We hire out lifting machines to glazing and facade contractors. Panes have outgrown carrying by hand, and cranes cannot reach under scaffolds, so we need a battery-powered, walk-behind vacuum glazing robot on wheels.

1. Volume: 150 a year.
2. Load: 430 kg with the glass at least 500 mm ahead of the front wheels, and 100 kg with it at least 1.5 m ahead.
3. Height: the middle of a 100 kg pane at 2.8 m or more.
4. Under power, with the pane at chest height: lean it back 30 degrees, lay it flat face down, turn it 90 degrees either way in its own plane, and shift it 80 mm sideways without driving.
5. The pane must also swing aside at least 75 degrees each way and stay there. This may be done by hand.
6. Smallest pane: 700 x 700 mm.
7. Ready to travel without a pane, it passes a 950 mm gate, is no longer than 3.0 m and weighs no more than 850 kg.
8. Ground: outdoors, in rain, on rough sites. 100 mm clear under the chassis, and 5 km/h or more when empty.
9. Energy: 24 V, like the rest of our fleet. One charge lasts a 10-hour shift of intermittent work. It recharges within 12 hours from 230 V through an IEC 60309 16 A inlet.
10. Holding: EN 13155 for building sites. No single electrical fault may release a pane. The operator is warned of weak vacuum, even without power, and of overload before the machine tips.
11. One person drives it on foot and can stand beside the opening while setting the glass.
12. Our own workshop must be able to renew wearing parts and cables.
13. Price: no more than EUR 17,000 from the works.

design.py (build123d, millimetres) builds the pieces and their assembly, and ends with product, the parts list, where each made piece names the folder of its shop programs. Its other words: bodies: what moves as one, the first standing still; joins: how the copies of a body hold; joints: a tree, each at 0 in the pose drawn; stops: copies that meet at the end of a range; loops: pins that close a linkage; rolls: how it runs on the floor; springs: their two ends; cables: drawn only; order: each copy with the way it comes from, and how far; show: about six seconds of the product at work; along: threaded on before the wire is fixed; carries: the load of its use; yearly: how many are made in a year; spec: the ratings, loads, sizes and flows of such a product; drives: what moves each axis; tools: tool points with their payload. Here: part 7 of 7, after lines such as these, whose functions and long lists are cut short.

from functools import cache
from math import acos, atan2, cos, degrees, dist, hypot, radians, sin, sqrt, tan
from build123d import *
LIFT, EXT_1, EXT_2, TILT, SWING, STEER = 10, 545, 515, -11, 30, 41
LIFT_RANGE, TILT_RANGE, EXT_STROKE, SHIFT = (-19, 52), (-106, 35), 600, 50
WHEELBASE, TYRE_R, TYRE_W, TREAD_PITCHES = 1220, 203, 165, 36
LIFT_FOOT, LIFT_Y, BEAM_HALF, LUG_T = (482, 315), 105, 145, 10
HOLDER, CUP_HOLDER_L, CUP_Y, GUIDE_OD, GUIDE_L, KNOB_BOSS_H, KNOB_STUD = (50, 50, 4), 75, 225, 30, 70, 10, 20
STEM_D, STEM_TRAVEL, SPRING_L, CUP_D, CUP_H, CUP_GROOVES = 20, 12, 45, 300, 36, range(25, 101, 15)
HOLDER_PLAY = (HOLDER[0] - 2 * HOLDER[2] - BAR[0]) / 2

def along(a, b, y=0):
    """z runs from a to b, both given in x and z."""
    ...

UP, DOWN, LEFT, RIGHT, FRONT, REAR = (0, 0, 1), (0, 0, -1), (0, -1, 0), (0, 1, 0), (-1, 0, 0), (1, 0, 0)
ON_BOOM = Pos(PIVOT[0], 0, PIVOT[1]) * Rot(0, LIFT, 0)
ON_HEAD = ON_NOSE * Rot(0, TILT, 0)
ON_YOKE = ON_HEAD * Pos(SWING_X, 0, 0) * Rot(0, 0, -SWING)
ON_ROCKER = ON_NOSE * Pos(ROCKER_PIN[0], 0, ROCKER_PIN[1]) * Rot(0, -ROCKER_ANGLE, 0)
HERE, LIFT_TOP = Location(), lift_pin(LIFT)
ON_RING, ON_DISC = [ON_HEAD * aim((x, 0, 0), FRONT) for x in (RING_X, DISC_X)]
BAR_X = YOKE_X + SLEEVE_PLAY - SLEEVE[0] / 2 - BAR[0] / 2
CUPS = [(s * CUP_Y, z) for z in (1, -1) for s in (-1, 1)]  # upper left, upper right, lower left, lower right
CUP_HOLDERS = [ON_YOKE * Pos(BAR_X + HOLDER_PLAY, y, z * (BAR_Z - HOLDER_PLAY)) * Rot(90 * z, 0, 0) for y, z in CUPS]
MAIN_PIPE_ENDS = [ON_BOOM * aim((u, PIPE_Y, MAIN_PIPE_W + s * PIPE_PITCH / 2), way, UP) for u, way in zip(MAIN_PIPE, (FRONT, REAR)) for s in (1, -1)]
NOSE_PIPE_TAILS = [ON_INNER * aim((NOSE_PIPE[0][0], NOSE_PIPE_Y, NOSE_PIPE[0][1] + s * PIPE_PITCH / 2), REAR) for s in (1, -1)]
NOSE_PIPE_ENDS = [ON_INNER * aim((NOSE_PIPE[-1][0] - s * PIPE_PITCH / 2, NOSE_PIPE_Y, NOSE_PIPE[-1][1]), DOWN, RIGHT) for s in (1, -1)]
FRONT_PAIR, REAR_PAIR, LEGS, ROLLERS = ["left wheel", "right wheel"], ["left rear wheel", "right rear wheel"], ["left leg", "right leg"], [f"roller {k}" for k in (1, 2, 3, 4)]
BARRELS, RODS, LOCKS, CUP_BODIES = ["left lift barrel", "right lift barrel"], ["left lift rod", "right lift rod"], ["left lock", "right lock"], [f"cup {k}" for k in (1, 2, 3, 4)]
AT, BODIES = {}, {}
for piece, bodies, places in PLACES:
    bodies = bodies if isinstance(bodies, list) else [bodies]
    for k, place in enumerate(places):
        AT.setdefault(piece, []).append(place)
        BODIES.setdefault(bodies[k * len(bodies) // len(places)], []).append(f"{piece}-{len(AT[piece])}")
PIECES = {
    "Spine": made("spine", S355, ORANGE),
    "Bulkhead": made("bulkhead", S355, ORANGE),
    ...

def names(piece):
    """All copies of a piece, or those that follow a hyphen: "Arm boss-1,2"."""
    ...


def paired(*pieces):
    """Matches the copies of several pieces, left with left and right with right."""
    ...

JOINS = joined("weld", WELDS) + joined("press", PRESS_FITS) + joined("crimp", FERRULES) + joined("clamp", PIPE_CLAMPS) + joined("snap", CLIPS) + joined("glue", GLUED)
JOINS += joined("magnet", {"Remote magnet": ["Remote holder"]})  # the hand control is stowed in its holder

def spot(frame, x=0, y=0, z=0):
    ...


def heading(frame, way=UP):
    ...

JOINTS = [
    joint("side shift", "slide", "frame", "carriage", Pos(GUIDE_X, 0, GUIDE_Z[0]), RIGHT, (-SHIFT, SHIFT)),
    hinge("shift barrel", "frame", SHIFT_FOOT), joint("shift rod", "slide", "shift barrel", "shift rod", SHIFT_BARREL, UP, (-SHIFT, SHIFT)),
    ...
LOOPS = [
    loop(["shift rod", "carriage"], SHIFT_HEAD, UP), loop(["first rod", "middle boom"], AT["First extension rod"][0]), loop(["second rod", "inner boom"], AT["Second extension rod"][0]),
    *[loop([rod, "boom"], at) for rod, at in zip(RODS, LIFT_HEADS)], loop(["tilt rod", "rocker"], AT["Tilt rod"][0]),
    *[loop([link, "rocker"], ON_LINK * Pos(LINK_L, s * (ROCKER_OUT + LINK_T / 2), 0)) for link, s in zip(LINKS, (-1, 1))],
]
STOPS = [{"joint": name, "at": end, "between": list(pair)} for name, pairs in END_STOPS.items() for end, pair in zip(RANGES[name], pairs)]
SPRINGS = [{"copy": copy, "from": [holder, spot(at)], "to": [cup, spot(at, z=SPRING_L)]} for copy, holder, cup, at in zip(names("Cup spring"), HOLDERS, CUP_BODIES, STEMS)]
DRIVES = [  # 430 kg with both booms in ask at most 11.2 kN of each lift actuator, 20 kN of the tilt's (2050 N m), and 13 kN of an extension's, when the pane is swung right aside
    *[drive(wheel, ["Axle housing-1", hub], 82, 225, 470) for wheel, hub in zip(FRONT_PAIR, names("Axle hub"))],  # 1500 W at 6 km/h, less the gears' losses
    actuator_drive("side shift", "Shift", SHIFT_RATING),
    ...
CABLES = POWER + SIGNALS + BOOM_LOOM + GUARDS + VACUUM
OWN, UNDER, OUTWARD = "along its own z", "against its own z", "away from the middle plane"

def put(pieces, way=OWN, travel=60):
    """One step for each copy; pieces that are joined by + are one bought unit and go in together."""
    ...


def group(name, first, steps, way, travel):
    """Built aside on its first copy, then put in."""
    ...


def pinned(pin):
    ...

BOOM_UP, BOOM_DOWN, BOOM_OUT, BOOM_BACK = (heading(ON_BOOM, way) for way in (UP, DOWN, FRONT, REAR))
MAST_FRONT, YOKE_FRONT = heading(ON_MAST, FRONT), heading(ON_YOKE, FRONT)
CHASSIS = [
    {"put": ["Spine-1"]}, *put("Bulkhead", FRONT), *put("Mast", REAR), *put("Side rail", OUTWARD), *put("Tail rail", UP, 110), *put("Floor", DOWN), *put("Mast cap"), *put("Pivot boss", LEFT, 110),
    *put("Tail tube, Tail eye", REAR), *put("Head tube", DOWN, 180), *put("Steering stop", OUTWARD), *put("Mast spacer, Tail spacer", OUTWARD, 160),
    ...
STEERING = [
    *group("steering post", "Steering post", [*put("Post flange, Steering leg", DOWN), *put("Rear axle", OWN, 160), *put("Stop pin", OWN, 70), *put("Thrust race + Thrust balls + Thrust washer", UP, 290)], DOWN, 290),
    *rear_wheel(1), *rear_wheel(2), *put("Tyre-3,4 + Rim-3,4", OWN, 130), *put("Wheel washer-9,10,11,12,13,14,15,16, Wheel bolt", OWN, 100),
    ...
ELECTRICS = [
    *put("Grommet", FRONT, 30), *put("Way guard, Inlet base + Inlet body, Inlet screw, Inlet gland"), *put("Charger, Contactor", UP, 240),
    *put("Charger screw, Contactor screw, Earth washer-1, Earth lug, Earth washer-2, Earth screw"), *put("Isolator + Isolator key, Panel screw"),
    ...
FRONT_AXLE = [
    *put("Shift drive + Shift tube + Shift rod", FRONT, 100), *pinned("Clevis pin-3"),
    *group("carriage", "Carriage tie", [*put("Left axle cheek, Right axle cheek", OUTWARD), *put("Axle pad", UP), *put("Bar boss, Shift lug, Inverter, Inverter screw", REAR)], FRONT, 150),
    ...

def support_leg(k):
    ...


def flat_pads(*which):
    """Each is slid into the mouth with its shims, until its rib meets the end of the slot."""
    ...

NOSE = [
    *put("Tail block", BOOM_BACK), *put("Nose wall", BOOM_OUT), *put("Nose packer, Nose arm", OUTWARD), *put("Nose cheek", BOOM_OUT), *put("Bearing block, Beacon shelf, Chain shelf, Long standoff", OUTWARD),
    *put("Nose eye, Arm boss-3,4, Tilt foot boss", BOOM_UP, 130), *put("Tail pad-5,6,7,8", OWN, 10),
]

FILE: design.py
MIDDLE_BOOM = [
    *put("Middle bracket", OUTWARD), *put("Middle collar plate"), *put("Arm boss-1,2", BOOM_DOWN), *put("Tail pad-1,2,3,4", OWN, 10),
    *group("inner boom", "Inner tube", NOSE, BOOM_OUT, 650), *put("Side pad-5,6,7,8", BOOM_OUT, 90), *flat_pads(3, 4), *put("Pad washer, Bracket pad screw, Flat pad screw-5,6,7,8"),
]
MAIN_BOOM = [
    *put("Boom cap", BOOM_BACK), *put("Boom eye, Lift crossbar, Tray bar, Chain tray", BOOM_UP), *put("Collar side, Cheek packer, Boom cheek, Short standoff, Holder arm", OUTWARD),
    *put("Main collar plate"), *put("Cheek boss, Lift gusset, Lift lug, Strap block", BOOM_DOWN, 130), *put("Remote holder", RIGHT), *put("Holder lip"),
    *group("middle boom", "Middle tube", MIDDLE_BOOM, BOOM_OUT, 600), *put("Side pad-1,2,3,4", BOOM_OUT, 90), *flat_pads(1, 2), *put("Main pad screw, Flat pad screw-1,2,3,4"),
    {"put": paired("Second extension drive", "Second extension tube", "Second extension rod")[0], "path": [heading(ON_BOOM, (640, 0, 0)), heading(ON_BOOM, (0, 0, 200))]},
    *put("Trunnion stud, Trunnion plate, Trunnion bolt"), *pinned("Arm pin-2"),
    *put("First extension drive + First extension tube + First extension rod", BOOM_DOWN, 200), *pinned("Cheek pin"), *pinned("Arm pin-1"), *put("Actuator strap", BOOM_DOWN, 80), *put("Strap screw"),
]
ROTOR = [*put("Swing tongue", heading(ON_DISC)), *put("Swing quadrant, Swing bush"), *put("Slew outer ring + Slew inner ring", UNDER, 30), *put("Disc screw")]
HEAD = [
    *put("Head side", OUTWARD), *put("Head cover", heading(ON_HEAD, REAR), 140), *put("Trunnion"), *put("Gear motor + Gear shaft", OWN, 190), *put("Gear motor screw, Motor plug, Encoder plug"),
    *group("rotor", "Rotor disc", ROTOR, heading(ON_DISC), 40), *put("Ring screw"), *put("Trunnion bush", OUTWARD, 30),
]


def cup_arm(k):
    along_bar = heading(ON_YOKE, (0, CUPS[k - 1][0] / CUP_Y, 0))
    steps = [*put(f"Stem guide-{k}", heading(CUP_HOLDERS[k - 1], RIGHT)), *put(f"Knob boss-{k + 2}, Cup spring-{k}"), *put(f"Cup stem-{k}", OWN, 130),
             *put(f"Stem circlip-{k}, Hose elbow-{k}, Cup disc-{k} + Cup rubber-{k}", OWN, 20)]
    return [*group(f"cup holder {k}", f"Cup holder-{k}", steps, along_bar, 350), *put(f"Holder knob-{k}")]


def deck_cover(hand, fittings, way):
    name = f"{hand} deck cover"
    return [{"group": name.lower(), "steps": [{"put": names(name)}, *put(fittings)]}, {"put": ["@" + name.lower()], "path": [[0, 0, 7], [0, way * 220, 0]]}]


YOKE_STEPS = [
    *put("Lower clevis plate, Upper clevis plate", heading(ON_YOKE, REAR)),
    *[step for k, way in ((1, UP), (2, DOWN)) for step in group(f"crossbar {k}", f"Spine sleeve-{k}", [*put(f"Crossbar-{k}", YOKE_FRONT), *put(f"Knob boss-{k}, Plunger boss-{k}")], heading(ON_YOKE, way), 230)],
    *put("Star knob, Index plunger"), *[step for k in (1, 2, 3, 4) for step in cup_arm(k)], *put("Spine plug, Bar plug, Hose tee, Tee screw"),
    *put("Bar stop screw, Spine stop screw", OWN, 70), *put("Stop nut", OWN, 20),
]
ORDER = [
    *CHASSIS, *ELECTRICS, *STEERING, *FRONT_AXLE, *support_leg(1), *support_leg(2), *put("Weight bar", LEFT, 270), *put("Counterweight", OUTWARD, 140), *put("Weight washer, Weight bolt"),
    *group("boom", "Main tube", MAIN_BOOM, BOOM_UP, 160), *group("pivot pin", "Pivot pin", put("Pin keeper", OWN, 10), LEFT, 140), *put("Keeper screw"),
    *put("Lift drive + Lift tube + Lift rod", heading(along(LIFT_FOOT, LIFT_TOP), REAR), 50), *put("Clevis pin-1,2"), *pinned("Clevis pin-5,6"),
    *[{"put": [f"Clevis pin {ring}-{k}"], "path": [[0, s * 70, 0], [0, 0, 300], [-700, 0, 0]]} for ring in ("shim", "clip") for k, s in ((1, 1), (2, -1))],
    *put("Cap dowel", BOOM_UP, 20), *group("head", "Ring plate", HEAD, BOOM_UP, 180), *put("Bearing cap", BOOM_UP), *put("Cap bolt, Trunnion washer, Trunnion screw"),
    *group("rocker", "Rocker hub", [*put("Rocker", OUTWARD, 30), *put("Rocker bridge, Rocker boss", heading(ON_ROCKER)), *put("Rocker bush", OWN, 20)], BOOM_UP, 130), *pinned("Rocker pin"),
    *[step for k, way in ((1, LEFT), (2, RIGHT)) for step in group(f"link {k}", f"Tilt link-{k}", put(f"Link bush-{2 * k - 1},{2 * k}", OWN, 20), BOOM_UP, 100)], *pinned("Link pin"),
    *put("Tilt drive + Tilt tube + Tilt rod", BOOM_UP, 100), *pinned("Tilt foot pin"), *pinned("Tilt rod pin"), *put("Beacon, Beacon nut, Chain end, Chain screw, Loom coupling, Signal coupling, Loom clip, Loom screw, Clamp base"),
    *put("Boom pipe", BOOM_BACK, 760), *put("Pipe fitting-1,2,3,4", OWN, 20),
    *group("nose pipe 1", "Upper nose pipe", put("Pipe fitting-5, Quick coupling-1", OWN, 20), LEFT, 30), *group("nose pipe 2", "Lower nose pipe", put("Pipe fitting-6, Quick coupling-2", OWN, 20), LEFT, 30),
    *put("Clamp top", UNDER), *put("Clamp bolt"), *group("yoke", "Yoke spine", YOKE_STEPS, YOKE_FRONT, 120), *pinned("Swing pin"), *put("Plunger body + Ring pin"),
    *deck_cover("Left", "Cover guard-1, Radio + Aerial, Radio screw, Radio nut", -1), *deck_cover("Right", "Cover guard-2", 1), *put("Cover screw"), *put("Remote + Remote magnet + Remote stop, Pane plate"),
]
SHOW = [
    {"move": {"steering": -STEER, "lift": -24, "first extension": -450, "second extension": -420, "tilt": 30}, "seconds": 1.5},
    {"move": {"roll": 400, **dict.fromkeys(REAR_PAIR, -round(degrees(400 / TYRE_R))), **{cup: 8 for cup in CUP_BODIES}}, "seconds": 1},
    {"move": {"lift": 30, "tilt": -30, "rotation": 90, **{cup: 0 for cup in CUP_BODIES}}, "seconds": 1.5},
    {"move": {"first extension": 55, "second extension": 85, "side shift": SHIFT}, "seconds": 1.5},
    {"move": {"lift": 0, "tilt": 0, "rotation": 0, "first extension": 0, "second extension": 0, "side shift": 0, "roll": 0, **dict.fromkeys(REAR_PAIR, 0)}, "seconds": 1.5},
]

FLOWS = [
    *[{"of": "air", "bar": 0.8, "in": spot(cup, z=22), "out": spot(elbow, 46, 0, 16), "bore": 6} for cup, elbow in zip(AT["Cup disc"], AT["Hose elbow"])],
    *[{"of": "air", "bar": 0.8, "in": spot(a, z=30), "out": spot(b, z=30), "bore": 6} for a, b in zip(MAIN_PIPE_ENDS[:2] + NOSE_PIPE_ENDS, MAIN_PIPE_ENDS[2:] + NOSE_PIPE_TAILS)],
]
GLASS = spot(ON_YOKE, BAR_X + HOLDER_PLAY - GUIDE_L / 2 - SPRING_L - CUP_H)
product = {
    "name": "Wheeled vacuum glazing robot", "yearly": 150, "pieces": PIECES, "bodies": BODIES, "joins": JOINS, "joints": JOINTS, "loops": LOOPS, "stops": STOPS, "springs": SPRINGS,
    "drives": DRIVES, "cables": CABLES, "order": ORDER, "show": SHOW,
    "rolls": {"along": list(FRONT), "wheels": [[wheel, tyre] for wheel, tyre in zip(FRONT_PAIR, names("Tyre"))]},
    "tools": [{"on": "Yoke spine-1", "at": GLASS, "payload_kg": 100}],
    "carries": [{"on": names("Cup disc"), "newtons": 980}],
    "spec": {"grams": 730000, "volts": 24, "run_hours": 10, "flows": FLOWS},
}
